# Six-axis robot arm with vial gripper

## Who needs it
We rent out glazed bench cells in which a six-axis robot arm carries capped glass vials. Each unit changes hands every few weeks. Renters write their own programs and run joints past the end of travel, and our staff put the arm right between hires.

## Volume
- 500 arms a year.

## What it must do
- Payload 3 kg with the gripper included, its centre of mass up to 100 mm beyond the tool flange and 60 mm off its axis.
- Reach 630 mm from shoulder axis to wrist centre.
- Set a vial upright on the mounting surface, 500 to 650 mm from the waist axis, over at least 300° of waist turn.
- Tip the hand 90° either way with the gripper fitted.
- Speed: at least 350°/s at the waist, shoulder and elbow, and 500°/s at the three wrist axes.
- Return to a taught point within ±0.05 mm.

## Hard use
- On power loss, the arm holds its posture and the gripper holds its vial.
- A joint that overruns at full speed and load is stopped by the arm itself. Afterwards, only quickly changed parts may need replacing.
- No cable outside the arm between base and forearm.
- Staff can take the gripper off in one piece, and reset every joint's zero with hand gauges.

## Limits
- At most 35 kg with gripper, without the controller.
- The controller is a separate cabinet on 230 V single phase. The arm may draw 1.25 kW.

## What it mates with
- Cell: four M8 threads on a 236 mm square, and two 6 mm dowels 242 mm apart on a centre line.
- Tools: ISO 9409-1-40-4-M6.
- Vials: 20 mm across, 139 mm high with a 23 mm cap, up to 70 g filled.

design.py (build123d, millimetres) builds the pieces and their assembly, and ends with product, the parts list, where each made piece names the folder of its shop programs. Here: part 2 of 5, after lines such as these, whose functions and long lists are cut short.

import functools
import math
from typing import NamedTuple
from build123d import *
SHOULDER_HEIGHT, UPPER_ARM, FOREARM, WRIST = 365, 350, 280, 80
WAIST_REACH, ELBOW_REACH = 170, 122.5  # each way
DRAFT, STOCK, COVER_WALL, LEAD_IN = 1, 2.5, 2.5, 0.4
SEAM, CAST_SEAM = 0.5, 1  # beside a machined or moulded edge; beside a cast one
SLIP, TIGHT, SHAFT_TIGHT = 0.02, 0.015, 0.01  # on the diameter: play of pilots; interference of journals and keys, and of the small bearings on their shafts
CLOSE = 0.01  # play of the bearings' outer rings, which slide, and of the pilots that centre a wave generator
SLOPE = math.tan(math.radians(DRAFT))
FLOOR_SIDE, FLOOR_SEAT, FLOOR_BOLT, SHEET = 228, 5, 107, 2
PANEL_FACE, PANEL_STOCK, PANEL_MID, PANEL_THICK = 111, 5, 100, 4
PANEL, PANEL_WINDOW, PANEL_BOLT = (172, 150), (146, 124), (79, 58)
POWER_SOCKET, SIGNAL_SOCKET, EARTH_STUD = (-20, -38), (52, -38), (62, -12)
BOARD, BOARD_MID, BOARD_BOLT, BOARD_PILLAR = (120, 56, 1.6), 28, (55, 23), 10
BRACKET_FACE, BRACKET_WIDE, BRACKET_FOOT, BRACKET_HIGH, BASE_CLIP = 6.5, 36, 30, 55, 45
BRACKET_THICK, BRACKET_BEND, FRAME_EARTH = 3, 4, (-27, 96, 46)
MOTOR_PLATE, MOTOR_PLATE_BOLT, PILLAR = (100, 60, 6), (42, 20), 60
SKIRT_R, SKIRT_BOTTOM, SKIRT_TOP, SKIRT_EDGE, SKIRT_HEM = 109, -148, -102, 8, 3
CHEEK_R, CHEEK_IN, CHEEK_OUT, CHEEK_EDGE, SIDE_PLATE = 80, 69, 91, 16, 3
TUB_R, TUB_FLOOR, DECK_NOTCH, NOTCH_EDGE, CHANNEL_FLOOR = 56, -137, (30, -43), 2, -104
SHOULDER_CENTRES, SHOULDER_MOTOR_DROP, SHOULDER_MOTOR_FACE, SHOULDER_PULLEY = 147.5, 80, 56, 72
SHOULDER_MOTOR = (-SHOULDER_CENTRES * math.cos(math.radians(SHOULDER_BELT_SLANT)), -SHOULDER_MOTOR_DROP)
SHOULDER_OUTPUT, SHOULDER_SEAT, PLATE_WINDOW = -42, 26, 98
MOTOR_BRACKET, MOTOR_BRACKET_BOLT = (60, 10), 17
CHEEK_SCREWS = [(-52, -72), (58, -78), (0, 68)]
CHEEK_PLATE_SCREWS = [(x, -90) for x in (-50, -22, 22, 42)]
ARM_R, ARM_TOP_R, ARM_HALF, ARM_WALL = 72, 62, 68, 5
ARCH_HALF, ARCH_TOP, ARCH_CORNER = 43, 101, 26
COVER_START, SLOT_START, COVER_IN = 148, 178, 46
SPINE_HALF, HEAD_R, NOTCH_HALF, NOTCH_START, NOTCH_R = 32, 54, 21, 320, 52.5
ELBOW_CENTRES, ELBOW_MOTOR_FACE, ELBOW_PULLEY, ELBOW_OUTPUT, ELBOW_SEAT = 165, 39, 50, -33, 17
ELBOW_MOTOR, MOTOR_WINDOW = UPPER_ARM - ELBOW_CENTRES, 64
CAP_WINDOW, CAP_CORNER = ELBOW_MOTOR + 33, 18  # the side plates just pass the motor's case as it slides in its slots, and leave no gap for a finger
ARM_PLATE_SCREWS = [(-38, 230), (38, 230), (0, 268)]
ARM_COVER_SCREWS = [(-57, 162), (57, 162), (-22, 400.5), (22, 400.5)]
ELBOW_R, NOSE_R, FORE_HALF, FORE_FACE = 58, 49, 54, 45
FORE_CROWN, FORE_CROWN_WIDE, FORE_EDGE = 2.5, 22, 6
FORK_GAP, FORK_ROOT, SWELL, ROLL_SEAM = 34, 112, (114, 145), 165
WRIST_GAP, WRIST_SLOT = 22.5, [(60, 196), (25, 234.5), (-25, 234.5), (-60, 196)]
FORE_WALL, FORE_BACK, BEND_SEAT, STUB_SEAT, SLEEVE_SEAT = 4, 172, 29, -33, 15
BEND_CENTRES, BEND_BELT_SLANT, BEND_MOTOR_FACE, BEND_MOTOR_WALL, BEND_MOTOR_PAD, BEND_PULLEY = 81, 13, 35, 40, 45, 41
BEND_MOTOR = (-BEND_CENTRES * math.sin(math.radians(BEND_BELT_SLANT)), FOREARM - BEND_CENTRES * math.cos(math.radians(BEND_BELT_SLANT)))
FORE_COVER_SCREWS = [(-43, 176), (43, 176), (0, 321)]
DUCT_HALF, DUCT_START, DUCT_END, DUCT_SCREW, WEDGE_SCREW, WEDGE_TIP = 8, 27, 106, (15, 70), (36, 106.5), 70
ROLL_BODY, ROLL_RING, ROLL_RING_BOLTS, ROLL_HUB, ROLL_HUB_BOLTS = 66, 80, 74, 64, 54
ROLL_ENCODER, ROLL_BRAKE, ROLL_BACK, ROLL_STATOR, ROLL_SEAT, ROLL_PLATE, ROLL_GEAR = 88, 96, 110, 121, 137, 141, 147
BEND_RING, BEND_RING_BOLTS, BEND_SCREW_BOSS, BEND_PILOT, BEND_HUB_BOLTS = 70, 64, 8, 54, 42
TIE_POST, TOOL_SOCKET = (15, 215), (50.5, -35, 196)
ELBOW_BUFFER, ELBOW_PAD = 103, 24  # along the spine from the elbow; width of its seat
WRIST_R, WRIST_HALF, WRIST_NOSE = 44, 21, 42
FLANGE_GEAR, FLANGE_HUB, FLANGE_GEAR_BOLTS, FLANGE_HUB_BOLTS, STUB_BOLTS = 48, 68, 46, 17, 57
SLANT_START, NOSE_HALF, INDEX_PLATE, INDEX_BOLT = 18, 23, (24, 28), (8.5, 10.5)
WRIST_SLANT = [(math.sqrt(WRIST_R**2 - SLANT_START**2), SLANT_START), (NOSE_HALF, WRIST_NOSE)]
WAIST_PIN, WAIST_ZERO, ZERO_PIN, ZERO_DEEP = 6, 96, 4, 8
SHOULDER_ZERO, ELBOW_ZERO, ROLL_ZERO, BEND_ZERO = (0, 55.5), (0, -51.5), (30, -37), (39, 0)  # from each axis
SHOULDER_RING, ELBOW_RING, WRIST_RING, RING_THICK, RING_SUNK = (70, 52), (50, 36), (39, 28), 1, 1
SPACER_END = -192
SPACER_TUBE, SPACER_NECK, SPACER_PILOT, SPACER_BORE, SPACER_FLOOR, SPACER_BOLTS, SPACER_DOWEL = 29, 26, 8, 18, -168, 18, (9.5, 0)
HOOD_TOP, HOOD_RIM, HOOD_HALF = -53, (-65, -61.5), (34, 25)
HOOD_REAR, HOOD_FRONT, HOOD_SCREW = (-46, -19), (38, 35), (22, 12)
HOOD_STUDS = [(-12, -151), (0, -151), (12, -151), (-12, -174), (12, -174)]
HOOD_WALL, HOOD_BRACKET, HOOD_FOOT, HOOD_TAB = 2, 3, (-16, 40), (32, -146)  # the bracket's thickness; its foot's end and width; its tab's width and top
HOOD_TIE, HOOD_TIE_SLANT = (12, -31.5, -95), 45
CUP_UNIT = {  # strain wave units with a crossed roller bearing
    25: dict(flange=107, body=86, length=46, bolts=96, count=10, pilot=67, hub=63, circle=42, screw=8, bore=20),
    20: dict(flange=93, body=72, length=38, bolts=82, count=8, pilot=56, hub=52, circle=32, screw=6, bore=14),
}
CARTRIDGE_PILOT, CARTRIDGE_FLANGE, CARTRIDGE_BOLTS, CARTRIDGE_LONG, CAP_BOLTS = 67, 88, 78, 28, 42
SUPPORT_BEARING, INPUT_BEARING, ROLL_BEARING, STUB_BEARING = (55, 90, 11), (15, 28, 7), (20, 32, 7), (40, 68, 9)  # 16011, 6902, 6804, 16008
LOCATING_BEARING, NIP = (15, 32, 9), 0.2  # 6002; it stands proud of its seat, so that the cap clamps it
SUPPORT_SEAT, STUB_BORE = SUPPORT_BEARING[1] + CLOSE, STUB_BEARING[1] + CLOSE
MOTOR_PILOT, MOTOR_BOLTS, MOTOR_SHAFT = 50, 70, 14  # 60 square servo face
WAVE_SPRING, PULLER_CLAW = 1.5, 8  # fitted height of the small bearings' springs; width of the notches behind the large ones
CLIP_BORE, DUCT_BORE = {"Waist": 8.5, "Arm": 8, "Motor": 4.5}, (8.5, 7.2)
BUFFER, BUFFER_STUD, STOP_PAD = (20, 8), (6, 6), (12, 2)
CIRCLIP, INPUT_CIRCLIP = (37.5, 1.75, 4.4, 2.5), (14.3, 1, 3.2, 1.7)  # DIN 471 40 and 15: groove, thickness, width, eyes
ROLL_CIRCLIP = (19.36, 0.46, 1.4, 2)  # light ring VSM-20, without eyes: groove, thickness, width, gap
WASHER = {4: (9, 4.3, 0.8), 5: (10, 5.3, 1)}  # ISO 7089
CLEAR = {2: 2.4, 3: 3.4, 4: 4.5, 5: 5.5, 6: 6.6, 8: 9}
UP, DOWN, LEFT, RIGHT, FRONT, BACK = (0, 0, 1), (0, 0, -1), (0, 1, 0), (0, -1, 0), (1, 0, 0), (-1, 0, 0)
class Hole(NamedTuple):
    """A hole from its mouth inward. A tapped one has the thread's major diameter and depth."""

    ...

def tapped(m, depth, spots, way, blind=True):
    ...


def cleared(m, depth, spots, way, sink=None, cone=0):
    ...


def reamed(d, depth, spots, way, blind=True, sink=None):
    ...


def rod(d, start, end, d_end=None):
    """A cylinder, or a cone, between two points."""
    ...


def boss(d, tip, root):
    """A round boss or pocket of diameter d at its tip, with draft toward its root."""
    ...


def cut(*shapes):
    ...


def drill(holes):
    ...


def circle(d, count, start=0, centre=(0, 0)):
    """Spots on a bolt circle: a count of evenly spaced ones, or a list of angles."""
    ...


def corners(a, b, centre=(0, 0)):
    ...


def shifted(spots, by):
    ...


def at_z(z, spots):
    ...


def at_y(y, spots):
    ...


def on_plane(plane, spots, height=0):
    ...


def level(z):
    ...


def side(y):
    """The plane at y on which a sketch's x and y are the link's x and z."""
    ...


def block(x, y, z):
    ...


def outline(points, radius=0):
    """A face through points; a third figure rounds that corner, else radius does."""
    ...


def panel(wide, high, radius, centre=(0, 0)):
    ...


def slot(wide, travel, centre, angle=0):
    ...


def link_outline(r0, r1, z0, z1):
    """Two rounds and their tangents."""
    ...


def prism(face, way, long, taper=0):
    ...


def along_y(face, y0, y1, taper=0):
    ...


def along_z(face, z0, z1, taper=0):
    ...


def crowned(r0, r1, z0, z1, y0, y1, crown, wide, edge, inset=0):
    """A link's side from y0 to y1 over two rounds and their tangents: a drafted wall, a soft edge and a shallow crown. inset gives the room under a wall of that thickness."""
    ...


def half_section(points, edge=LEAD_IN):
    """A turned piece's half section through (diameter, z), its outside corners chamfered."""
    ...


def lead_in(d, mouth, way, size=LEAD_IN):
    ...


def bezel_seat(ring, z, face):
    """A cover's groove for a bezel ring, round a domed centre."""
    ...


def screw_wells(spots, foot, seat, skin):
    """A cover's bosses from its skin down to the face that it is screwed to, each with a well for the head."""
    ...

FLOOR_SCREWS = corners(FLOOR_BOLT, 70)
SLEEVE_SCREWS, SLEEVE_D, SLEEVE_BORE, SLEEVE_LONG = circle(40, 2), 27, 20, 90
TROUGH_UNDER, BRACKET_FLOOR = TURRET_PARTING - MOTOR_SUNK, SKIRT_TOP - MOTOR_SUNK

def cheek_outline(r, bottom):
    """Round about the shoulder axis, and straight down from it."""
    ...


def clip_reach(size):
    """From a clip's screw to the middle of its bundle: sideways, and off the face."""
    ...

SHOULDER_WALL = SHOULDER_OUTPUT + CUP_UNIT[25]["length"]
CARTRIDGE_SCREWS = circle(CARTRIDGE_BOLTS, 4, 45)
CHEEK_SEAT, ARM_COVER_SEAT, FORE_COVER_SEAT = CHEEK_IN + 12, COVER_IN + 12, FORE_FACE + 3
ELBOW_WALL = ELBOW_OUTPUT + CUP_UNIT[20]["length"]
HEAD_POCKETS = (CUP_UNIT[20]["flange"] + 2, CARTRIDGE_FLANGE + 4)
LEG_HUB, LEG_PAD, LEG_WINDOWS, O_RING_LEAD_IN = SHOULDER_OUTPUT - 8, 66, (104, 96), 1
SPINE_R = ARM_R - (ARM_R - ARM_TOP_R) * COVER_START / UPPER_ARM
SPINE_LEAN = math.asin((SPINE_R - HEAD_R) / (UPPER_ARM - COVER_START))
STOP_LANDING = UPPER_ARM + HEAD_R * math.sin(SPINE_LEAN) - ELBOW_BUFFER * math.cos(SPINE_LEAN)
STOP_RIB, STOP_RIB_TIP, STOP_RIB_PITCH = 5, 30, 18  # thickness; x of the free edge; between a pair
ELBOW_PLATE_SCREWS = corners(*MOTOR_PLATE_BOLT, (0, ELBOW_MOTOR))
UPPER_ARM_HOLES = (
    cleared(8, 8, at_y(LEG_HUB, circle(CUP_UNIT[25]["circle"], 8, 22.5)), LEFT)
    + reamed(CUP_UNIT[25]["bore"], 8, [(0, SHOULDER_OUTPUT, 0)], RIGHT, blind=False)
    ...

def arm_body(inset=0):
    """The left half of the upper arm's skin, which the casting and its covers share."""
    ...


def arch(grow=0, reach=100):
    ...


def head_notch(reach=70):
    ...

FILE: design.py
def arm_outside(stock=0):
    """The upper arm's casting before its cores: legs, spine and bosses."""
    with BuildPart() as body:
        add(arm_body())
        cut(prism(Plane.YZ.offset(-100) * outline([(0, COVER_START + SLOPE * SPINE_HALF), (100, COVER_START - SLOPE * (100 - SPINE_HALF)), (100, 500), (0, 500)]), FRONT, 200))
        add(along_y(link_outline(SPINE_R - 0.3, HEAD_R, COVER_START, UPPER_ARM), 0, SPINE_HALF, DRAFT) & block((-100, 100), (0, 100), (COVER_START - 1, 500)))
        add([boss(12, (x, COVER_IN + stock, z), (x, SPINE_HALF, z)) for x, z in ARM_PLATE_SCREWS])
        mirror(about=Plane.XZ)
        add([boss(14, (x, ELBOW_MOTOR_FACE + stock, z), (x, SPINE_HALF, z)) for x, z in ELBOW_PLATE_SCREWS])
    return body.part


def spine_room():
    """The spine's hollow. A pair of ribs backs each wall where an elbow buffer lands on it."""
    with BuildSketch() as sketch:
        add(link_outline(SPINE_R - ARM_WALL - 1, HEAD_R - ARM_WALL, COVER_START, UPPER_ARM))
        with Locations(corners(SPINE_R, STOP_RIB_PITCH / 2, (0, STOP_LANDING))):
            RectangleRounded(2 * (SPINE_R - STOP_RIB_TIP), STOP_RIB, 2, mode=Mode.SUBTRACT)
        fillet([v for v in sketch.vertices() if abs(v.Y - STOP_LANDING) < STOP_RIB_PITCH and abs(v.X) > HEAD_R - ARM_WALL], 3)
    return sketch.sketch.face()


def arm_room(stock=0):
    """The hollow of both legs and the spine, with its windows."""
    inner = SPINE_HALF - ARM_WALL
    with BuildPart() as room:
        add(arm_body(ARM_WALL) & block((-100, 100), (0, 100), (-100, COVER_START + 2)))
        cut(arch(ARM_WALL))
        cut(block((-100, 100), (inner, SPINE_HALF + 8), (COVER_START - ARM_WALL, 200)))
        add((along_y(spine_room(), 0, inner, DRAFT) & block((-100, 100), (0, 100), (COVER_START, UPPER_ARM))) - rod(2 * HEAD_R + 8, (0, 0, UPPER_ARM), (0, 40, UPPER_ARM)) - block((-100, 100), (0, 100), (NOTCH_START - ARM_WALL, 500)))
        add(along_y(panel(MOTOR_WINDOW, MOTOR_WINDOW, 5, (0, ELBOW_MOTOR)), 0, SPINE_HALF + 1))
        mirror(about=Plane.XZ)
        cut(rod(SUPPORT_BEARING[1] + 14, (0, ARCH_HALF, 0), (0, SHOULDER_SEAT + CARTRIDGE_LONG + 1, 0)), rod(LEG_PAD, (0, -ARCH_HALF, 0), (0, LEG_HUB - stock, 0)))
        add([rod(LEG_WINDOWS[0], (0, -55, 0), (0, -ARM_HALF - 1, 0)), rod(LEG_WINDOWS[1], (0, 56, 0), (0, ARM_HALF + 1, 0))])
        add(rod(LEG_WINDOWS[0] + 6, (0, ARM_WALL + 2 - ARM_HALF, 0), (0, 3 - ARM_HALF, 0), LEG_WINDOWS[0] - 2))  # eases the edge that the harness passes
    return room.part


def make_upper_arm():
    head = lambda y: (0, y, UPPER_ARM)
    with BuildPart() as part:
        add(arm_outside())
        cut(arch(), head_notch())
        cut(arm_room())
        add(rod(LEG_PAD - 4, (0, -ARCH_HALF, 0), (0, SHOULDER_OUTPUT, 0)))
        cut(rod(SUPPORT_SEAT, (0, ARCH_HALF, 0), (0, ARM_HALF, 0)))
        cut(rod(HEAD_POCKETS[0], head(-SPINE_HALF), head(ELBOW_WALL)), rod(HEAD_POCKETS[1], head(ELBOW_SEAT), head(SPINE_HALF)))
        cut(rod(CUP_UNIT[20]["pilot"], head(ELBOW_WALL), head(ELBOW_SEAT)))
        cut(rod(CARTRIDGE_PILOT, head(ELBOW_SEAT - 8), head(ELBOW_SEAT)))
        cut(lead_in(CARTRIDGE_PILOT, head(ELBOW_SEAT), RIGHT), lead_in(SUPPORT_SEAT, (0, SHOULDER_SEAT + CARTRIDGE_LONG + 1, 0), RIGHT))
        cut(lead_in(CUP_UNIT[25]["bore"], (0, LEG_HUB, 0), LEFT, O_RING_LEAD_IN))
        drill(UPPER_ARM_HOLES)
    return part.part


def arm_cover_trim():
    """All that lies behind the arm cover's rim, which steps in to the spine below the forearm's slot."""
    return prism(Plane.YZ.offset(-100) * outline([(-1, -100), (100, -100), (100, COVER_START + CAST_SEAM), (SPINE_HALF + 1, COVER_START + CAST_SEAM), (SPINE_HALF + 1, SLOT_START), (COVER_IN, SLOT_START + 1), (COVER_IN, 450), (-1, 450)]), FRONT, 200)


def make_arm_cover():
    with BuildPart() as part:
        add(arm_body())
        cut(arm_body(COVER_WALL))
        cut(arm_cover_trim())
        screw_wells(ARM_COVER_SCREWS, COVER_IN + SIDE_PLATE, ARM_COVER_SEAT, arm_body(1))
        bezel_seat(ELBOW_RING, UPPER_ARM, ARM_HALF)
    return part.part


LINER_ARC = 244


def make_elbow_liner():
    with BuildPart() as part:
        with BuildSketch(Plane.XY.rotated((0, -90 - LINER_ARC / 2, 0))):
            with Locations((NOTCH_R + 0.55, 0)):
                Rectangle(1, 2 * NOTCH_HALF - 2)
        revolve(axis=Axis.Y, revolution_arc=LINER_ARC)
    return part.part


# ---------------------------------------------------------------- elbow housing and forearm

ELBOW_END, FORK_HUB, FORK_PAD = ROLL_SEAM - SEAM, ELBOW_OUTPUT - 5, 50
ROLL_RING_SCREWS = circle(ROLL_RING_BOLTS, 8, 22.5)
ROLL_HUB_SCREWS = circle(ROLL_HUB_BOLTS, [-35, 0, 35, 145, 180, 215])
DUCT_SCREWS, WEDGE_SCREWS = [(k * DUCT_SCREW[0], DUCT_SCREW[1]) for k in (-1, 1)], [(k * WEDGE_SCREW[0], WEDGE_SCREW[1]) for k in (-1, 1)]
DUCT_EAR, WEDGE_SLOPE = 3, math.tan(math.radians(39.5))
ROOT_SLANT = math.radians(ELBOW_REACH + 0.5) + SPINE_LEAN  # parallel to the spine's face where the buffer meets it


def root_seat(along):
    """A spot of the slanted face at the fork's root, a buffer's height off the folded spine."""
    off = HEAD_R + BUFFER[1]
    return along * math.sin(ROOT_SLANT) + off * math.cos(ROOT_SLANT), off * math.sin(ROOT_SLANT) - along * math.cos(ROOT_SLANT)


ELBOW_BUFFER_HOLES = [
    hole for k in (-1, 1) for x, z in [root_seat(ELBOW_BUFFER)]
    for hole in tapped(BUFFER_STUD[0], 8, [(k * x, 0, z)], (k * math.cos(ROOT_SLANT), 0, math.sin(ROOT_SLANT)))
]
ELBOW_HOLES = (
    cleared(6, 5, at_y(FORK_HUB, circle(CUP_UNIT[20]["circle"], 8, 22.5)), LEFT)
    + reamed(CUP_UNIT[20]["bore"], 5, [(0, ELBOW_OUTPUT, 0)], RIGHT, blind=False)
    + tapped(3, 9, at_z(ROLL_SEAT, ROLL_RING_SCREWS), DOWN)
    + tapped(3, FORE_FACE - FORK_GAP - DUCT_EAR, at_y(DUCT_EAR - FORE_FACE, DUCT_SCREWS), LEFT, blind=False)
    + cleared(3, FORE_FACE - FORK_GAP, at_y(-FORE_FACE, WEDGE_SCREWS), LEFT, cone=6.8)
    + reamed(ZERO_PIN, FORE_FACE - FORK_GAP, at_y(FORE_FACE, [ELBOW_ZERO]), RIGHT, blind=False)
    + reamed(ZERO_PIN, ZERO_DEEP, at_z(ELBOW_END, [ROLL_ZERO]), DOWN)
)


@functools.cache
def fore_body(inset=0):
    """The left half of the skin from the elbow to the nose."""
    return crowned(ELBOW_R, NOSE_R, 0, FOREARM, 0, FORE_HALF, FORE_CROWN, FORE_CROWN_WIDE, FORE_EDGE, inset)


def elbow_outside(stock=0):
    with BuildPart() as body:
        add(fore_body())
        end = [(FORE_HALF + 1, ELBOW_END + stock), (0, ELBOW_END + 1.6 * stock)]
        cut(prism(Plane.YZ.offset(-100) * outline([(FORE_FACE, -100), (FORE_FACE, SWELL[0], 12), (FORE_HALF + 1, SWELL[1]), *end, (0, 400), (100, 400), (100, -100)]), FRONT, 200))
        mirror(about=Plane.XZ)
    return body.part


def duct_outline(play=0):
    return panel(2 * (DUCT_HALF - play), DUCT_END - DUCT_START - 2 * play, 5 - play, (0, (DUCT_START + DUCT_END) / 2))


def duct_ears(play=0):
    return panel(2 * (DUCT_SCREW[0] + 6 - play), 12 - 2 * play, 5 - play, (0, DUCT_SCREW[1]))


def fork_relief():
    """Thins the left plate between the bearing and the root."""
    return along_y(panel(84, 52, 8, (0, 80)), FORK_GAP, FORE_FACE - 4.5, 5)


def fork_room():
    """The gap between the fork's plates. Its root falls away at both ends, with a pad for each buffer."""
    inner, outer = root_seat(ELBOW_BUFFER - BUFFER[0] / 2), root_seat(ELBOW_BUFFER + 70)
    with BuildPart() as room:
        add(block((0, 100), (-FORK_GAP, FORK_GAP), (-100, FORK_ROOT)))
        add(along_y(outline([inner, (outer[0], inner[1]), outer]), -FORK_GAP, FORK_GAP))
        cut(along_y(outline([inner, outer, (inner[0], outer[1])]), -ELBOW_PAD / 2, ELBOW_PAD / 2))
        mirror(about=Plane.YZ)
    return room.part


def make_elbow_housing():
    with BuildPart() as part:
        add(elbow_outside())
        cut(fork_room())
        cut(fork_relief())
        add(rod(FORK_PAD, (0, -FORK_GAP, 0), (0, ELBOW_OUTPUT, 0)))
        cut(rod(FORK_PAD - 3, (0, -FORE_FACE, 0), (0, FORK_HUB, 0)), rod(SUPPORT_SEAT, (0, FORK_GAP, 0), (0, FORE_FACE, 0)))
        cut(rod(ROLL_BODY, (0, 0, FORK_ROOT), (0, 0, ROLL_SEAT)), rod(ROLL_RING + 6, (0, 0, ROLL_SEAT), (0, 0, ELBOW_END)))
        cut(lead_in(SUPPORT_SEAT, (0, FORE_FACE, 0), RIGHT), lead_in(ROLL_BODY, (0, 0, ROLL_SEAT), DOWN))
        cut(along_y(duct_outline(), -FORE_FACE, -FORK_GAP))
        cut(along_y(duct_ears(), -FORE_FACE, DUCT_EAR - FORE_FACE))
        drill(ELBOW_HOLES + ELBOW_BUFFER_HOLES)
    return part.part


BEND_RING_SCREWS = circle(BEND_RING_BOLTS, 6, 0, (0, FOREARM))
BEND_MOTOR_SCREWS = circle(46, 2, 90, BEND_MOTOR)
FOREARM_HOLES = (
    cleared(4, FORE_BACK - ROLL_SEAM - 1, at_z(ROLL_SEAM + 1, ROLL_HUB_SCREWS), UP)
    + reamed(SLEEVE_SEAT, FORE_BACK - ROLL_SEAM - 1, [(0, 0, ROLL_SEAM + 1)], UP, blind=False)
    + tapped(3, BEND_SEAT - WRIST_GAP, at_y(BEND_SEAT, BEND_RING_SCREWS), RIGHT, blind=False)
    + tapped(4, BEND_MOTOR_WALL - BEND_MOTOR_FACE, at_y(BEND_MOTOR_WALL, [TIE_POST]), RIGHT, blind=False)
    + tapped(3, 6, at_y(FORE_FACE, FORE_COVER_SCREWS), RIGHT)
    + tapped(3, 6, at_y(-FORE_FACE, FORE_COVER_SCREWS), LEFT)
    + reamed(ZERO_PIN, FORE_BACK + 1 - ROLL_SEAM, at_z(ROLL_SEAM, [ROLL_ZERO]), UP, blind=False)
    + reamed(ZERO_PIN, FORE_WALL, at_y(WRIST_GAP + FORE_WALL, shifted([BEND_ZERO], (0, FOREARM))), RIGHT, blind=False)
)
SOCKET_SEAT, SOCKET_THREAD = 17, tapped(12, FORE_WALL + 0.5, [TOOL_SOCKET], BACK, blind=False)


def wrist_slot(reach=70):
    return along_y(outline([(reach, WRIST_SLOT[0][1]), *WRIST_SLOT, (-reach, WRIST_SLOT[0][1]), (-reach, FOREARM + reach), (reach, FOREARM + reach)]), -WRIST_GAP, WRIST_GAP)


SLOT_SLOPE, STOP_PAD_X = (WRIST_SLOT[1][1] - WRIST_SLOT[0][1]) / (WRIST_SLOT[0][0] - WRIST_SLOT[1][0]), 45  # the tool flange's rim lands here


def slot_slope(x):
    """The plane of the slot's sloping floor, at a spot on it."""
    return Plane((x, 0, WRIST_SLOT[0][1] + SLOT_SLOPE * (WRIST_SLOT[0][0] - abs(x))), LEFT, (math.copysign(SLOT_SLOPE, x), 0, 1))


DRIVER_WINDOW = (62, 2 * WRIST_GAP - 4)
BAY_COVER, BAY_COVER_FOLD, BAY_COVER_SCREW, BAY_COVER_END, BAY_COVER_BEND = 1.2, 29.3, 35.5, 38.5, 1.5  # thickness; x of its folds, screws and ends; radius
BAY_COVER_WIDE, BAY_COVER_SEATS = DRIVER_WINDOW[1] - 2 * CAST_SEAM, [slot_slope(k * BAY_COVER_SCREW) for k in (-1, 1)]
BAY_COVER_THREADS = [hole for seat in BAY_COVER_SEATS for hole in tapped(3, FORE_WALL + 1, [tuple(seat.origin)], tuple(-seat.z_dir), blind=False)]
BAY_COVER_HOLES = [hole for seat in BAY_COVER_SEATS for hole in cleared(3, BAY_COVER, [tuple(seat.origin)], tuple(seat.z_dir))]


def driver_window():
    """Lets a straight driver reach the roll flange's screws before the wrist goes in."""
    return along_z(panel(*DRIVER_WINDOW, 4), 218, 240)


def make_bay_cover():
    """Shuts the window of the bend motor's bay. Its middle lies sunk, clear of the wrist's nose."""
    end, fold = slot_slope(BAY_COVER_END), slot_slope(BAY_COVER_FOLD).origin
    tip, mitre = end.offset(BAY_COVER).origin, BAY_COVER * math.tan(math.atan(SLOT_SLOPE) / 2)
    half = [(fold.X, fold.Z, BAY_COVER_BEND), (end.origin.X, end.origin.Z), (tip.X, tip.Z), (fold.X + mitre, fold.Z + BAY_COVER, BAY_COVER_BEND + BAY_COVER)]
    with BuildPart() as part:
        extrude(side(0) * outline(half + [(-x, *rest) for x, *rest in half[::-1]]), BAY_COVER_WIDE / 2, both=True)
        drill(BAY_COVER_HOLES)
    return part.part


def fore_pocket():
    """The room under a forearm cover, with a boss at each of its screws."""
    with BuildSketch() as sketch:
        add(link_outline(ELBOW_R - FORE_WALL - 0.8, NOSE_R - FORE_WALL - 0.8, 0, FOREARM))
        add(panel(200, 400, 0, (0, FORE_BACK - 200)), mode=Mode.SUBTRACT)
        for x, z in FORE_COVER_SCREWS:
            add(panel(20, 20, 4, (x + math.copysign(6, x), z - 6)) if x else panel(9, 20, 4, (x, z + 6)), mode=Mode.SUBTRACT)
        fillet([v for v in sketch.vertices() if abs(v.Y - FORE_BACK) < 0.01 or abs(v.X) > 45 and v.Y < 200 or v.Y > FORE_COVER_SCREWS[2][1] + 1], 2)
    return sketch.sketch.face()


def motor_bay():
    half = [(39, FORE_BACK, 3), (39, 181, 3), (47, 184), (47, 204), (23, 230.5)]
    return outline(half + [(-x, *rest) for x, *rest in half[::-1]], 4)


def bend_motor_pad(inset=0):
    across = BEND_MOTOR_PAD - 2 * inset
    return Pos(*BEND_MOTOR) * Rot(Z=45) * panel(across, across, 11 - inset)


def bay_room():
    """The bend motor's bay, with a pad for the motor on its floor."""
    return along_y(motor_bay(), -WRIST_GAP - FORE_WALL - 1, BEND_MOTOR_FACE + 1) - along_y(bend_motor_pad(), BEND_MOTOR_FACE, FORE_FACE) - rod(12, *at_y(BEND_MOTOR_FACE, [TIE_POST]), *at_y(FORE_FACE, [TIE_POST]))


def forearm_casting(stock=0):
    """The forearm as cast before its core: two cheeks and the motor's bay."""
    top = FORE_FACE + stock
    with BuildPart() as body:
        add(along_y(link_outline(ELBOW_R, NOSE_R, 0, FOREARM), 0, top, DRAFT))
        cut(prism(Plane.YZ.offset(-100) * outline([(0, -100), (60, -100), (60, ROLL_SEAM - stock), (0, ROLL_SEAM - 1.6 * stock)]), FRONT, 200))
        cut(along_y(fore_pocket(), top, WRIST_GAP + FORE_WALL, DRAFT))
        mirror(about=Plane.XZ)
        add(along_y(outline([(-49, FORE_BACK - 3), (49, FORE_BACK - 3), (48, 235), (-48, 235)]), WRIST_GAP, BEND_MOTOR_WALL, DRAFT))
        add(boss(BEND_RING - 1, (0, BEND_SEAT + stock, FOREARM), (0, WRIST_GAP, FOREARM)))
        add([boss(BEND_SCREW_BOSS, (x, BEND_SEAT + stock, z), (x, WRIST_GAP, z)) for x, z in BEND_RING_SCREWS])
        add(boss(STUB_BEARING[1] + 9, (0, STUB_SEAT, FOREARM), (0, -WRIST_GAP, FOREARM)))
    return body.part


def make_forearm():
    nose = lambda y: (0, y, FOREARM)
    with BuildPart() as part:
        add(forearm_casting())
        cut(wrist_slot())
        cut(bay_room())
        cut(driver_window())
        cut(rod(BEND_PILOT, nose(WRIST_GAP), nose(BEND_SEAT)), rod(STUB_BORE, nose(-WRIST_GAP), nose(STUB_SEAT)))
        cut(lead_in(BEND_PILOT, nose(BEND_SEAT), RIGHT), lead_in(STUB_BORE, nose(STUB_SEAT), LEFT))
        cut(rod(ROLL_HUB, (0, 0, ROLL_SEAM), (0, 0, ROLL_SEAM + 1)))
        cut(*[along_y(face, BEND_MOTOR_FACE, BEND_MOTOR_WALL) for face in bend_motor_slots()])
        cut(rod(SOCKET_SEAT, TOOL_SOCKET, SOCKET_THREAD[0].point(-3)))
        drill(FOREARM_HOLES + SOCKET_THREAD + BAY_COVER_THREADS)
    return part.part


def bend_motor_slots():
    """For the motor's pilot and its two screws; they tension the belt."""
    return [slot(wide, 2, spot, 90 - BEND_BELT_SLANT) for wide, spot in zip((30.2, CLEAR[4], CLEAR[4]), (BEND_MOTOR, *BEND_MOTOR_SCREWS))]


def forearm_cover_skin():
    return fore_body() & along_y(panel(200, 200, 0, (0, ROLL_SEAM + 100)), FORE_FACE, 60, DRAFT)


def forearm_cover_room():
    return fore_body(COVER_WALL) & along_y(panel(200, 200, 0, (0, ROLL_SEAM + COVER_WALL + 100)), FORE_FACE - 1, 60, DRAFT)


def make_forearm_cover():
    with BuildPart() as part:
        add(forearm_cover_skin())
        cut(forearm_cover_room())
        screw_wells(FORE_COVER_SCREWS, FORE_FACE, FORE_COVER_SEAT, fore_body(1))
        bezel_seat(WRIST_RING, FOREARM, FORE_HALF)
    return part.part


def bezel(outside, inside):
    with BuildPart() as part:
        with BuildSketch():
            Circle(outside / 2)
            Circle(inside / 2, mode=Mode.SUBTRACT)
        extrude(amount=RING_THICK)
    return part.part


def make_shoulder_bezel():
    return bezel(*SHOULDER_RING)


def make_elbow_bezel():
    return bezel(*ELBOW_RING)


def make_wrist_bezel():
    return bezel(*WRIST_RING)


# ---------------------------------------------------------------- wrist

BEND_HUB_SCREWS = circle(BEND_HUB_BOLTS, [-30, 0, 30, 150, 180, 210])
STUB_SCREWS, FLANGE_GEAR_SCREWS = circle(STUB_BOLTS, [-30, 30, 150, 210]), circle(FLANGE_GEAR_BOLTS, 4, 45)
BEND_HUB, WRIST_POCKET, WRIST_FLOOR, WRIST_BORE, WRIST_BORE_END = 48, 50, 15, 35, -33
NOSE_DOWELS, SMALL_DOWEL, DOWEL_IN = [(20.3, 9), (-20.3, -9)], (3, 8), 4.5
WRIST_HOLES = (
    cleared(3, WRIST_HALF - WRIST_FLOOR, at_y(WRIST_HALF, BEND_HUB_SCREWS), RIGHT)
    + tapped(3, 7, at_y(-WRIST_HALF, STUB_SCREWS), LEFT)
    + tapped(3, 8, at_z(WRIST_NOSE, FLANGE_GEAR_SCREWS), DOWN)
    + reamed(SMALL_DOWEL[0], DOWEL_IN + 0.5, at_z(WRIST_NOSE, NOSE_DOWELS), DOWN)
    + reamed(ZERO_PIN, ZERO_DEEP, at_y(WRIST_HALF, [BEND_ZERO]), RIGHT)
)


def index_face():
    """The middle of the wrist's front slant."""
    a, b = (Vector(-x, 0, z) for x, z in WRIST_SLANT)
    return Plane((a + b) / 2, b - a, (b - a).cross(Vector(LEFT)))


INDEX_THREADS = tapped(2, 4, on_plane(index_face(), corners(*INDEX_BOLT)), tuple(-index_face().z_dir))


def wrist_outline():
    with BuildSketch() as sketch:
        Circle(WRIST_R)
        split(bisect_by=Plane.XZ.offset(-SLANT_START))
        add(outline(WRIST_SLANT + [(-x, z) for x, z in WRIST_SLANT[::-1]]))
    return sketch.sketch.face()


def make_wrist_housing():
    with BuildPart() as part:
        extrude(side(0) * wrist_outline(), WRIST_HALF, both=True)
        cut(rod(WRIST_POCKET, (0, -WRIST_HALF, 0), (0, WRIST_FLOOR, 0)), rod(BEND_HUB, (0, WRIST_HALF - 1, 0), (0, WRIST_HALF, 0)))
        cut(rod(WRIST_BORE, (0, 0, WRIST_BORE_END), (0, 0, WRIST_NOSE)))
        drill(WRIST_HOLES + INDEX_THREADS)
    return part.part


INDEX_PLATE_HOLES = cleared(2, SHEET, at_z(SHEET, corners(*INDEX_BOLT)), DOWN) + reamed(6, SHEET, [(0, 0, SHEET)], DOWN, blind=False)


def make_index_plate():
    """A gauge from its bore to the flange's pin gives the flange's zero. It lies flat on the slant, so that it passes the forearm's slot"""
    return plate(panel(*INDEX_PLATE, 3), SHEET, INDEX_PLATE_HOLES)


def hood_body(inset=0):
    """A box that narrows downward, with soft upright edges."""
    with BuildPart() as body:
        for z, rear, front, half in zip((HOOD_TOP + inset, SPACER_END + inset), HOOD_REAR, HOOD_FRONT, HOOD_HALF):
            with BuildSketch(level(z)):
                with Locations(((rear + front) / 2, 0)):
                    RectangleRounded(front - rear - 2 * inset, 2 * (half - inset), 10 - inset)
        loft(ruled=True)
    return body.part

def hood_trim():
    """The rim slopes down under the forearm, and the front is open at the flange."""
    slope = along_y(outline([(-60, HOOD_RIM[0]), (0, HOOD_RIM[1]), (60, HOOD_RIM[1]), (60, -30), (-60, -30)]), -50, 50)
    front = prism(Plane.YZ.offset(20) * outline([(-27, -30), (-23, -WRIST - 10, 4), (23, -WRIST - 10, 4), (27, -30)]), FRONT, 40)
    return slope + front


HOOD_SCREWS = [(HOOD_SCREW[0], k * HOOD_SCREW[1]) for k in (-1, 1)]
HOOD_TIE_HOLES = cleared(3, 5, at_y(HOOD_TIE[1] - 1, circle(10, 2, HOOD_TIE_SLANT + 90, HOOD_TIE[::2])), LEFT)
HOOD_FLOOR, HOOD_LEAN = SPACER_END + HOOD_WALL, (HOOD_FRONT[0] - HOOD_FRONT[1]) / (HOOD_TOP - SPACER_END)
HOOD_OUT = Vector(1, 0, -HOOD_LEAN).normalized()


def hood_front(spots, inset=0):
    """Spots of the hood's leaning front, or that far behind it."""
    return [tuple(Vector(HOOD_FRONT[1] + HOOD_LEAN * (z - SPACER_END), y, z) - HOOD_OUT * inset) for y, z in spots]


HOOD_STUD_HOLES = cleared(3, HOOD_WALL + 1, hood_front(HOOD_STUDS, -0.5), BACK)


def hood_shell():
    with BuildPart() as part:
        add(hood_body())
        cut(hood_body(HOOD_WALL))
        cut(hood_trim())
        cut(*[boss(d, (x, y, SPACER_END), (x, y, HOOD_FLOOR)) for d, (x, y) in zip((SPACER_NECK + 0.4, CLEAR[3], CLEAR[3]), [(0, 0), *HOOD_SCREWS])])
    return part.part


def make_tool_hood():
    """A soft boot that rolls down to bare the flange's four screws. Its rim stands close to the forearm, so the controller's zone for this tool ends at 102 degrees of bend."""
    with BuildPart() as part:
        add(hood_shell())
        drill(HOOD_TIE_HOLES + HOOD_STUD_HOLES)
    return part.part


HOOD_FOOT_END, HOOD_BRACKET_BORE = HOOD_SCREW[0] + 4, SPACER_NECK + 0.6
HOOD_BRACKET_HOLES = tapped(3, HOOD_BRACKET, at_z(HOOD_FLOOR, HOOD_SCREWS), UP, blind=False) + tapped(3, HOOD_BRACKET, hood_front(HOOD_STUDS, HOOD_WALL), tuple(-HOOD_OUT), blind=False)


def hood_foot():
    return panel(HOOD_FOOT_END - HOOD_FOOT[0], HOOD_FOOT[1], 4, ((HOOD_FOOT_END + HOOD_FOOT[0]) / 2, 0))


def make_hood_bracket():
    """Lies inside the hood, and holds its floor and its front."""
    thick, start = HOOD_BRACKET, HOOD_SCREW[0] - 4
    (heel, tip), (crook, back) = (hood_front([(0, HOOD_FLOOR + k * thick), (0, HOOD_TAB[1])], HOOD_WALL + k * thick) for k in (0, 1))
    profile = outline([(start, HOOD_FLOOR), (heel[0], HOOD_FLOOR, 2 * thick), tip[::2], back[::2], (crook[0], HOOD_FLOOR + thick, thick), (start, HOOD_FLOOR + thick)])
    with BuildPart() as part:
        extrude(side(0) * profile, HOOD_TAB[0] / 2, both=True)
        add(along_z(with_windows(hood_foot(), disc(HOOD_BRACKET_BORE)), HOOD_FLOOR, HOOD_FLOOR + thick))
        drill(HOOD_BRACKET_HOLES)
    return part.part


# ---------------------------------------------------------------- plates and liners


def plate(face, thick, holes):
    with BuildPart() as part:
        extrude(face, thick, dir=UP)
        drill(holes)
    return part.part


def with_windows(face, *windows):
    with BuildSketch() as sketch:
        add(face)
        add(windows, mode=Mode.SUBTRACT)
    return sketch.sketch.face()


def disc(d, centre=(0, 0)):
    return Face(Wire.make_circle(d / 2, Plane((*centre, 0))))


BRACKET_SCREWS = [(-BRACKET_FACE - 20, k * 10) for k in (-1, 1)]
BASE_COVER_HOLES = cleared(4, SHEET, at_z(SHEET, FLOOR_SCREWS), DOWN) + cleared(3, SHEET, [(-y, x, SHEET) for x, y in BRACKET_SCREWS], DOWN)


def make_base_cover():
    return plate(panel(FLOOR_SIDE, FLOOR_SIDE, 14), SHEET, BASE_COVER_HOLES)


BRACKET_HOLES = tapped(3, BRACKET_THICK, at_z(0, BRACKET_SCREWS), UP, blind=False) + tapped(3, BRACKET_THICK, [(-BRACKET_FACE, -clip_reach("Waist")[0], BASE_CLIP)], BACK, blind=False)


def make_cable_bracket():
    near, far, thick = -BRACKET_FACE, -BRACKET_FACE - BRACKET_FOOT, BRACKET_THICK
    with BuildPart() as part:
        profile = outline([(far, 0), (near, 0, BRACKET_BEND + thick), (near, BRACKET_HIGH), (near - thick, BRACKET_HIGH), (near - thick, thick, BRACKET_BEND), (far, thick)])
        extrude(side(0) * profile, BRACKET_WIDE / 2, both=True)
        drill(BRACKET_HOLES)
    return part.part


POWER_SCREWS, SIGNAL_SCREWS = corners(41.5, 16), corners(10, 10)  # size 10 B bulkhead housing; M23 square flange
BOARD_SCREWS = corners(*BOARD_BOLT)
CONNECTOR_PLATE_HOLES = (
    cleared(4, PANEL_THICK, at_z(PANEL_THICK, corners(*PANEL_BOLT)), DOWN)
    + tapped(4, PANEL_THICK, at_z(PANEL_THICK, shifted(POWER_SCREWS, POWER_SOCKET) + [EARTH_STUD]), DOWN, blind=False)
    + tapped(3, PANEL_THICK, at_z(PANEL_THICK, shifted(SIGNAL_SCREWS, SIGNAL_SOCKET)), DOWN, blind=False)
    + [Hole(at, DOWN, 4.2, PANEL_THICK, "seat") for at in at_z(PANEL_THICK, shifted(BOARD_SCREWS, (0, BOARD_MID)))]
)


def make_connector_plate():
    return plate(with_windows(panel(*PANEL, 6), panel(66, 35, 3, POWER_SOCKET), disc(20.4, SIGNAL_SOCKET)), PANEL_THICK, CONNECTOR_PLATE_HOLES)


CELLS = [(-4, 10), (-4, -10)]
CELL_PEGS = [peg for cell in CELLS for peg in shifted([(2.75, 6), (49.23, -6)], cell)]  # Keystone 2460 holders


def make_battery_board():
    holes = [Hole(at, DOWN, d, BOARD[2]) for d, spots in ((3.2, BOARD_SCREWS), (2.64, CELL_PEGS)) for at in at_z(BOARD[2], spots)]
    return plate(panel(*BOARD[:2], 0), BOARD[2], holes)


MOTOR_SCREWS = circle(MOTOR_BOLTS, 4, 45)
MOTOR_PLATE_HOLES = tapped(5, MOTOR_PLATE[2], at_z(MOTOR_PLATE[2], MOTOR_SCREWS), DOWN, blind=False)


def motor_plate_slots():
    """They tension the belt."""
    return [slot(CLEAR[5], 4, spot, 90) for spot in corners(*MOTOR_PLATE_BOLT)]


def make_motor_plate():
    with BuildPart() as part:
        with BuildSketch():
            RectangleRounded(*MOTOR_PLATE[:2], 5)
            Circle(MOTOR_PILOT / 2, mode=Mode.SUBTRACT)
            add(motor_plate_slots(), mode=Mode.SUBTRACT)
        extrude(amount=MOTOR_PLATE[2])
        drill(MOTOR_PLATE_HOLES)
    return part.part


MOTOR_BRACKET_FOOT = SHOULDER_MOTOR[1] - BRACKET_FLOOR
MOTOR_BRACKET_HOLES = tapped(5, MOTOR_BRACKET[1], at_z(MOTOR_BRACKET[1], MOTOR_SCREWS), DOWN, blind=False) + tapped(5, 10, [(k * MOTOR_BRACKET_BOLT, MOTOR_BRACKET_FOOT, MOTOR_BRACKET[1] / 2) for k in (-1, 1)], RIGHT)


def make_shoulder_motor_bracket():
    half = MOTOR_BRACKET[0] / 2
    face = outline([(-half, -half), (half, -half), (half, MOTOR_BRACKET_FOOT), (-half, MOTOR_BRACKET_FOOT)], 5)
    return plate(with_windows(face, disc(MOTOR_PILOT)), MOTOR_BRACKET[1], MOTOR_BRACKET_HOLES)


CHEEK_CLIP, MOTOR_CLIP, ARM_CLIPS = (0, -65), (-36, -86), ((43, ELBOW_MOTOR), (12, 272))
CHEEK_PLATE_HOLES = (
    cleared(4, SIDE_PLATE, at_z(SIDE_PLATE, CHEEK_PLATE_SCREWS), DOWN)
    + tapped(3, SIDE_PLATE, at_z(SIDE_PLATE, CHEEK_SCREWS), DOWN, blind=False)
    + tapped(3, SIDE_PLATE, at_z(SIDE_PLATE, [(CHEEK_CLIP[0] + clip_reach("Arm")[0], CHEEK_CLIP[1]), (MOTOR_CLIP[0], MOTOR_CLIP[1] + clip_reach("Motor")[0])]), DOWN, blind=False)
    + [Hole((*SHOULDER_ZERO, SIDE_PLATE), DOWN, ZERO_PIN + 2, SIDE_PLATE)]
)
ARM_PLATE_HOLES = (
    cleared(4, SIDE_PLATE, at_z(SIDE_PLATE, ARM_PLATE_SCREWS), DOWN)
    + [Hole(at, DOWN, WASHER[5][0] + 2, SIDE_PLATE) for at in at_z(SIDE_PLATE, ELBOW_PLATE_SCREWS)]
    + tapped(3, SIDE_PLATE, at_z(SIDE_PLATE, ARM_COVER_SCREWS), DOWN, blind=False)
    + tapped(3, SIDE_PLATE, [(x + clip_reach("Arm")[0], z, SIDE_PLATE) for x, z in ARM_CLIPS], DOWN, blind=False)
)


def make_cheek_plate():
    face = with_windows(cheek_outline(CHEEK_R - COVER_WALL - SEAM, SKIRT_TOP + 1), disc(PLATE_WINDOW), panel(DECK_NOTCH[0], 50, 8, (0, SKIRT_TOP)))
    return plate(face, SIDE_PLATE, CHEEK_PLATE_HOLES)


def make_arm_side_plate():
    inset = COVER_WALL + 1.2
    pin = slot(ZERO_PIN + 2, 8, (0, UPPER_ARM + ELBOW_ZERO[1] + 4), 90)
    half = [(MOTOR_WINDOW / 2, COVER_START), (MOTOR_WINDOW / 2, CAP_WINDOW - CAP_CORNER, 5), (MOTOR_WINDOW / 2 - CAP_CORNER, CAP_WINDOW, 5)]
    motor = outline(half + [(-x, *rest) for x, *rest in half[::-1]])
    windows = disc(PLATE_WINDOW, (0, UPPER_ARM)), pin, motor, panel(200, 2 * (COVER_START + 3), 0)
    return plate(with_windows(link_outline(ARM_R - inset, ARM_TOP_R - inset, 0, UPPER_ARM), *windows), SIDE_PLATE, ARM_PLATE_HOLES)


def make_edge_guard():
    """A rounded ring in the window of a right-hand plate, where the harness crosses its joint"""
    seat, top = PLATE_WINDOW / 2 - 0.1, SIDE_PLATE + 1.5
    with BuildPart() as part:
        revolve(Plane.XZ * outline([(seat, 0), (seat, SIDE_PLATE), (seat + 1.5, SIDE_PLATE), (seat + 1.5, top, 1), (seat - 2, top, 2), (seat - 2, 0, 1.5)]), Axis.Z)
    return part.part


LINER, LINER_R, LINER_HOLES = 1, ARM_R - 4, (LEG_PAD + 24, SUPPORT_BEARING[1] + 4)


def make_arch_liner():
    with BuildPart() as part:
        add(arch(-0.05))
        cut(arch(-0.05 - LINER))
        add(along_y(link_outline(LINER_R, LINER_R, 0, 150), -60, 60), mode=Mode.INTERSECT)
        cut(rod(LINER_HOLES[0], (0, 0, 0), (0, -60, 0)), rod(LINER_HOLES[1], (0, 0, 0), (0, 60, 0)))
        cut(along_y(disc(ZERO_PIN + 2, SHOULDER_ZERO), 0, 60))
    return part.part


DUCT_GRIP, DUCT_WAY = (0, -42, 41), (0, math.sin(math.radians(20)), math.cos(math.radians(20)))
DUCT_WINDOW, DUCT_PEG, DUCT_PEGS = DUCT_END - 6, (2.5, 3), [(-37.3, 31), (-39.5, DUCT_END - 3.1)]


def elbow_duct():
    """Leads the harness through the fork, and opens only under the roll motor cover. Its throat grips the braid."""
    eaves = WEDGE_TIP + 3 + 6 * WEDGE_SLOPE
    with BuildPart() as part:
        add(along_y(duct_outline(0.25), -FORE_FACE, -FORK_GAP))
        add(along_y(duct_ears(0.25), -FORE_FACE, DUCT_EAR - FORE_FACE))
        add(along_y(panel(15, 8, 2, (0, DUCT_GRIP[2] + 1)), -FORE_FACE - 4, -FORE_FACE))
        cut(block((-6, 6), (1.2 - FORE_FACE, -FORK_GAP - 1), (46, DUCT_WINDOW)))
        cut(along_y(outline([(0, WEDGE_TIP + 3, 4), (6, eaves), (6, DUCT_WINDOW), (-6, DUCT_WINDOW), (-6, eaves)]), 1.2 - FORE_FACE, -FORK_GAP))
        cut(prism(Plane(Vector(DUCT_GRIP) - Vector(DUCT_WAY) * 20, FRONT, DUCT_WAY) * panel(*DUCT_BORE, 0.5), DUCT_WAY, 27))
        drill(cleared(3, DUCT_EAR, at_y(-FORE_FACE, DUCT_SCREWS), LEFT, cone=6.8))
    return part.part


def duct_pegs(play=0):
    return [rod(DUCT_PEG[0] + play, (0, y, z), (DUCT_PEG[1] + play, y, z)) for y, z in DUCT_PEGS]


def make_elbow_cable_duct():
    """The duct is split along its length. The harness's plugs pass the fork's bare slot; then duct and lid close round the bundle, and the slot keeps them shut."""
    with BuildPart() as part:
        add(elbow_duct())
        split(bisect_by=Plane.YZ, keep=Keep.BOTTOM)
        add(duct_pegs())
    return part.part


def make_elbow_duct_lid():
    with BuildPart() as part:
        add(elbow_duct())
        split(bisect_by=Plane.YZ, keep=Keep.TOP)
        cut(*duct_pegs(0.5))
    return part.part


def make_roll_motor_cover():
    """A wedge between the fork's plates that the upper arm clears with the buffers squeezed; these stand through it."""
    half, wall = 52, 1.8
    flank = lambda x: WEDGE_TIP + x * WEDGE_SLOPE
    profile = [(0, WEDGE_TIP, 6), (half, flank(half)), (half, flank(half) + wall), (0, WEDGE_TIP + wall, 4.4)]
    with BuildPart() as part:
        add(along_y(outline(profile + [(-x, z) for x, z in profile[-2:0:-1]]), -FORK_GAP, FORK_GAP - 1))
        add([rod(9, (x, -FORK_GAP, z), (x, 8 - FORK_GAP, z)) for x, z in WEDGE_SCREWS])
        cut(*[rod(4, (x, -FORK_GAP, z), (x, 8 - FORK_GAP, z)) for x, z in WEDGE_SCREWS])
        cut(*[along_z(panel(30, ELBOW_PAD + 3, 4, (k * half, 0)), WEDGE_TIP, ROLL_SEAT) for k in (-1, 1)])
    return part.part


# ---------------------------------------------------------------- turned pieces of the joints


def turned(points, holes=(), edge=LEAD_IN):
    with BuildPart() as part:
        revolve(half_section(points, edge), Axis.Z)
        if holes:
            drill(holes)
    return part.part


def steps(*runs):
    """The corners of a stepped outline from (diameter, from, to)."""
    return [(d, z) for d, *ends in runs for z in ends]


SUPPORT_START, CAP_THICK, SPIGOT = CARTRIDGE_LONG - SUPPORT_BEARING[2], 3, 7
O_RING_GROOVE, HOUSING_END = (64.6, -4.6, -2.6), CARTRIDGE_LONG - NIP
INPUT_HOUSING_HOLES = cleared(4, SPIGOT, at_z(SPIGOT, CARTRIDGE_SCREWS), DOWN) + tapped(3, 7, at_z(HOUSING_END, circle(CAP_BOLTS, 4)), DOWN)
INPUT_BEARINGS, CLAW_FLOOR = (3, CARTRIDGE_LONG - LOCATING_BEARING[2]), SUPPORT_START - 4
INPUT_SHOULDER = INPUT_BEARINGS[0] - WAVE_SPRING


def puller_notches():
    """A puller's claws pass through them, behind the support bearing's inner ring."""
    return [slot(PULLER_CLAW, 10, spot, 45) for spot in circle(SUPPORT_BEARING[0] + 1, 2, 45)]


def make_input_housing():
    """Carries a reducer's input shaft inside, and the joint's support bearing outside. The outer input bearing, between a shoulder and the cap, takes the wave generator's thrust both ways; the inner one floats on its spring."""
    pilot = CARTRIDGE_PILOT - CLOSE
    outside = steps((pilot, -SPIGOT, O_RING_GROOVE[1]), O_RING_GROOVE, (pilot, O_RING_GROOVE[2], 0), (CARTRIDGE_FLANGE, 0, SPIGOT), (61, SPIGOT, SUPPORT_START), (SUPPORT_BEARING[0] + TIGHT, SUPPORT_START, HOUSING_END))
    inside = steps((LOCATING_BEARING[1] + CLOSE, HOUSING_END, INPUT_BEARINGS[1]), (INPUT_BEARING[1] + CLOSE, INPUT_BEARINGS[1], INPUT_SHOULDER), (23, INPUT_SHOULDER, 0), (26, 0, -SPIGOT))
    with BuildPart() as part:
        revolve(half_section(outside[:1] + outside[5:] + inside), Axis.Z)
        revolve(half_section(steps(O_RING_GROOVE, (70, *O_RING_GROOVE[:0:-1])), 0), Axis.Z, mode=Mode.SUBTRACT)
        cut(*[along_z(face, CLAW_FLOOR, CARTRIDGE_LONG) for face in puller_notches()])
        drill(INPUT_HOUSING_HOLES)
    return part.part


BEARING_CAP_HOLES = cleared(3, CAP_THICK, at_z(CAP_THICK, circle(CAP_BOLTS, 4)), DOWN, cone=6.8)


def make_bearing_cap():
    return plate(with_windows(disc(61), disc(LOCATING_BEARING[1] - 4)), CAP_THICK, BEARING_CAP_HOLES)


KEY, PULLEY_WIDE, CAM_LONG = (5, 12, 3), 14, 16  # DIN 6885 key: width, length, depth in the shaft
SHOULDER_SHAFT = (SHOULDER_WALL - 12 - SHOULDER_SEAT, SHOULDER_PULLEY - SHOULDER_SEAT)
ELBOW_SHAFT = (ELBOW_WALL - 12 - ELBOW_SEAT, ELBOW_PULLEY - ELBOW_SEAT)
INPUT_GROOVE = (CARTRIDGE_LONG, CARTRIDGE_LONG + INPUT_CIRCLIP[1] + 0.1)  # its circlip keeps the locating bearing against the collar


def key_places(cam, pulley):
    return cam + CAM_LONG / 2, pulley + PULLEY_WIDE / 2


def input_shaft(cam, pulley, stock=0):
    seat, collar = INPUT_BEARING[0] + SHAFT_TIGHT + stock, (INPUT_BEARINGS[0] + INPUT_BEARING[2], INPUT_BEARINGS[1])
    end = pulley + PULLEY_WIDE
    with BuildPart() as part:
        revolve(half_section(steps((MOTOR_SHAFT, cam, cam + CAM_LONG), (seat, cam + CAM_LONG, collar[0]), (18, *collar), (seat, collar[1], pulley), (MOTOR_SHAFT, pulley, end), (0, end, cam))), Axis.Z)
        cut(ring(18, INPUT_CIRCLIP[0], *INPUT_GROOVE))
        with BuildSketch(Plane.YZ.offset(MOTOR_SHAFT / 2)):
            with Locations([(0, z) for z in key_places(cam, pulley)]):
                SlotOverall(KEY[1], KEY[0] - TIGHT, rotation=90)
        extrude(amount=-KEY[2], mode=Mode.SUBTRACT)
    return part.part


def make_shoulder_input_shaft():
    return input_shaft(*SHOULDER_SHAFT)


def make_elbow_input_shaft():
    return input_shaft(*ELBOW_SHAFT)


def hub_washer_holes(size):
    unit = CUP_UNIT[size]
    return cleared(unit["screw"], CAP_THICK, at_z(CAP_THICK, circle(unit["circle"], 8, 22.5)), DOWN)


def hub_washer(size, across, spigot):
    """Spreads the screws' load on the casting; its spigot centres the link on the reducer."""
    return turned(steps((CUP_UNIT[size]["bore"] - SLIP, -spigot, 0), (across, 0, CAP_THICK), (0, CAP_THICK, -spigot)), hub_washer_holes(size))


OIL_SPIGOT, OIL_GROOVE = 13, (17.6, -11.5, -9.5)
OIL_HOLE = tapped(6, OIL_SPIGOT + CAP_THICK, [(0, 0, CAP_THICK)], DOWN, blind=False)


def make_shoulder_centring_plate():
    """The shoulder's reducer runs in oil: an O-ring seals the spigot, and the filler goes through it. The level and drain plugs are in the post's back."""
    with BuildPart() as part:
        add(hub_washer(25, 58, OIL_SPIGOT))
        revolve(half_section(steps(OIL_GROOVE, (24, *OIL_GROOVE[:0:-1])), 0), Axis.Z, mode=Mode.SUBTRACT)
        drill(OIL_HOLE)
    return part.part


def make_elbow_centring_plate():
    return hub_washer(20, 44, 10)


STATOR, STATOR_LONG, ROLL_CAM, ROLL_SHAFT_END, ROLL_FLATS = 60, 16, (153, 158.5), 164.2, 18.6
BRAKE_PILOT, ENCODER_PILOT, CAN_SPIGOT = 34, 33, 1.5
REAR_SEAL, FRONT_SEAL = (28, 20, 147.5, 151.5), (24, 18, 160.5, 163.5)  # outside, shaft, from, to
BRAKE_SCREWS, STATOR_LEADS, ROLL_EARTH = circle(40, 2, 55), (24, 6), (10, 27)
ROLL_BEARINGS = (ROLL_BACK + 3, ROLL_PLATE - 2)
ROLL_FLOOR = ROLL_BEARINGS[0] + ROLL_BEARING[2]
ROLL_HOUSING_HOLES = (
    cleared(3, ROLL_PLATE - ROLL_SEAT, at_z(ROLL_PLATE, ROLL_RING_SCREWS), DOWN)
    + tapped(3, ROLL_FLOOR - ROLL_BACK, at_z(ROLL_BACK, BRAKE_SCREWS), UP, blind=False)
    + [Hole((*STATOR_LEADS, ROLL_BACK), UP, 5, ROLL_FLOOR - ROLL_BACK)]
)
ROLL_EARTH_HOLE = tapped(3, 6, [(*ROLL_EARTH, ROLL_BACK)], UP)
ROLL_PLATE_HOLES = cleared(3, ROLL_GEAR - ROLL_PLATE, at_z(ROLL_GEAR, ROLL_RING_SCREWS), DOWN)


def make_roll_motor_housing():
    """The spigot on its back centres the brake, which centres the encoder."""
    lip, back = ROLL_BEARINGS[0] - WAVE_SPRING, ROLL_BACK - CAN_SPIGOT
    inside = steps((STATOR, ROLL_PLATE, ROLL_STATOR), (STATOR - 3, ROLL_STATOR, ROLL_FLOOR), (ROLL_BEARING[1] + CLOSE, ROLL_FLOOR, lip), (27, lip, back))
    return turned(steps((BRAKE_PILOT - SLIP, back, ROLL_BACK), (ROLL_BODY - SLIP, ROLL_BACK, ROLL_SEAT), (ROLL_RING, ROLL_SEAT, ROLL_PLATE)) + inside, ROLL_HOUSING_HOLES + ROLL_EARTH_HOLE)


def make_roll_bearing_plate():
    """Its spigot centres the reducer's circular spline, and holds the seal that keeps the grease from the motor."""
    lip, (seal, _, _, end) = ROLL_BEARINGS[1] + ROLL_BEARING[2], REAR_SEAL
    outside = steps((STATOR - SLIP, ROLL_BEARINGS[1], ROLL_PLATE), (ROLL_RING, ROLL_PLATE, ROLL_GEAR), (STATOR - CLOSE, ROLL_GEAR, end))
    return turned(outside + steps((seal, end, lip), (ROLL_BEARING[1] + CLOSE, lip, ROLL_BEARINGS[1])), ROLL_PLATE_HOLES)


BRAKE_DISC = (ROLL_BRAKE + 8.1, ROLL_BACK - CAN_SPIGOT - 0.5)
ROLL_SHAFT_START = ROLL_ENCODER + 2.5
ENCODER_BORE, ENCODER_SHOULDER = 18, ROLL_BRAKE - CAN_SPIGOT - 0.5
ROLL_GROOVE, ROLL_NOSE = (ROLL_CAM[1], ROLL_CAM[1] + 0.6), FRONT_SEAL[2] - 0.5


def flats(start, end, across=ROLL_FLATS):
    return [block((k * across / 2, k * across), (-across, across), (start, end)) for k in (-1, 1)]


def make_roll_shaft(stock=0):
    """Two flats at each end drive the wave generator and the brake's disc. A circlip keeps the wave generator against the ends of its flats. The encoder's ring is bonded on its tail, against a shoulder. Its nose runs in a seal in the flexspline."""
    start, seat, step = ROLL_SHAFT_START, ROLL_BEARING[0] + SHAFT_TIGHT + stock, ROLL_BACK - 0.5
    outside = steps((ENCODER_BORE - SLIP + stock, start, ENCODER_SHOULDER), (seat - 2 * SLIP, ENCODER_SHOULDER, step), (seat, ROLL_BACK, ROLL_FLOOR), (23.5, ROLL_FLOOR, ROLL_BEARINGS[1]), (seat, ROLL_BEARINGS[1], ROLL_NOSE), (FRONT_SEAL[1] + stock, ROLL_NOSE, ROLL_SHAFT_END))
    with BuildPart() as part:
        revolve(half_section(outside + steps((16, ROLL_SHAFT_END, start)), 0.3), Axis.Z)
        cut(*flats(ENCODER_SHOULDER, BRAKE_DISC[1]), *flats(ROLL_CAM[0], ROLL_NOSE))
        cut(ring(seat + 1, ROLL_CIRCLIP[0], *ROLL_GROOVE))
    return part.part


ROLL_SLEEVE, ROLL_SLEEVE_BORE = 14.8, 12  # the wrist motors' plugs pass one by one, beside the wires


def make_roll_sleeve():
    """Its barb snaps in behind the forearm's flange."""
    start, barb, top = ROLL_ENCODER + 1, ROLL_SEAM + 1, FORE_BACK + 1.5
    return turned(steps((ROLL_SLEEVE, start, barb - 3), (15.6, barb - 0.5, barb), (SLEEVE_SEAT, barb, FORE_BACK), (19, FORE_BACK, top), (ROLL_SLEEVE_BORE, top, start)))


SLEEVE_HOLES = cleared(3, CAP_THICK, at_z(CAP_THICK, SLEEVE_SCREWS), DOWN)


def make_waist_sleeve():
    return turned(steps((SLEEVE_D, -SLEEVE_LONG, 0), (48, 0, CAP_THICK), (SLEEVE_BORE, CAP_THICK, -SLEEVE_LONG)), SLEEVE_HOLES, edge=0.7)


STUB_FLANGE, STUB_GROOVE, STUB_RIM = 2.5, -STUB_SEAT - WRIST_HALF, 3
STUB_SHOULDER = STUB_GROOVE - STUB_BEARING[2]
EXTRACTOR_FLOOR = STUB_SHOULDER + 0.5
STUB_HOLES = cleared(3, STUB_FLANGE, at_z(STUB_FLANGE, STUB_SCREWS), DOWN, cone=6.8)


def extractor_slot():
    """Through it an extractor in the bore gets behind the bearing's inner ring."""
    return slot(PULLER_CLAW, STUB_BEARING[0] - 1, (0, 0), 90)


def make_wrist_stub():
    seat, shoulder, lip = STUB_BEARING[0] + TIGHT, STUB_SHOULDER, STUB_GROOVE + CIRCLIP[1] + 0.1
    with BuildPart() as part:
        revolve(half_section(steps((WRIST_POCKET - SLIP, -3, 0), (66, 0, STUB_FLANGE), (46, STUB_FLANGE, shoulder), (seat, shoulder, lip + STUB_RIM), (32, lip + STUB_RIM, -3))), Axis.Z)
        revolve(half_section(steps((CIRCLIP[0], STUB_GROOVE, lip), (46, lip, STUB_GROOVE)), 0), Axis.Z, mode=Mode.SUBTRACT)
        cut(along_z(extractor_slot(), -3, EXTRACTOR_FLOOR))
        drill(STUB_HOLES)
    return part.part


ADAPTER, ADAPTER_THICK, FLANGE_MOTOR_SCREWS = 40, FLANGE_GEAR - WRIST_NOSE, circle(27, 4, 45)
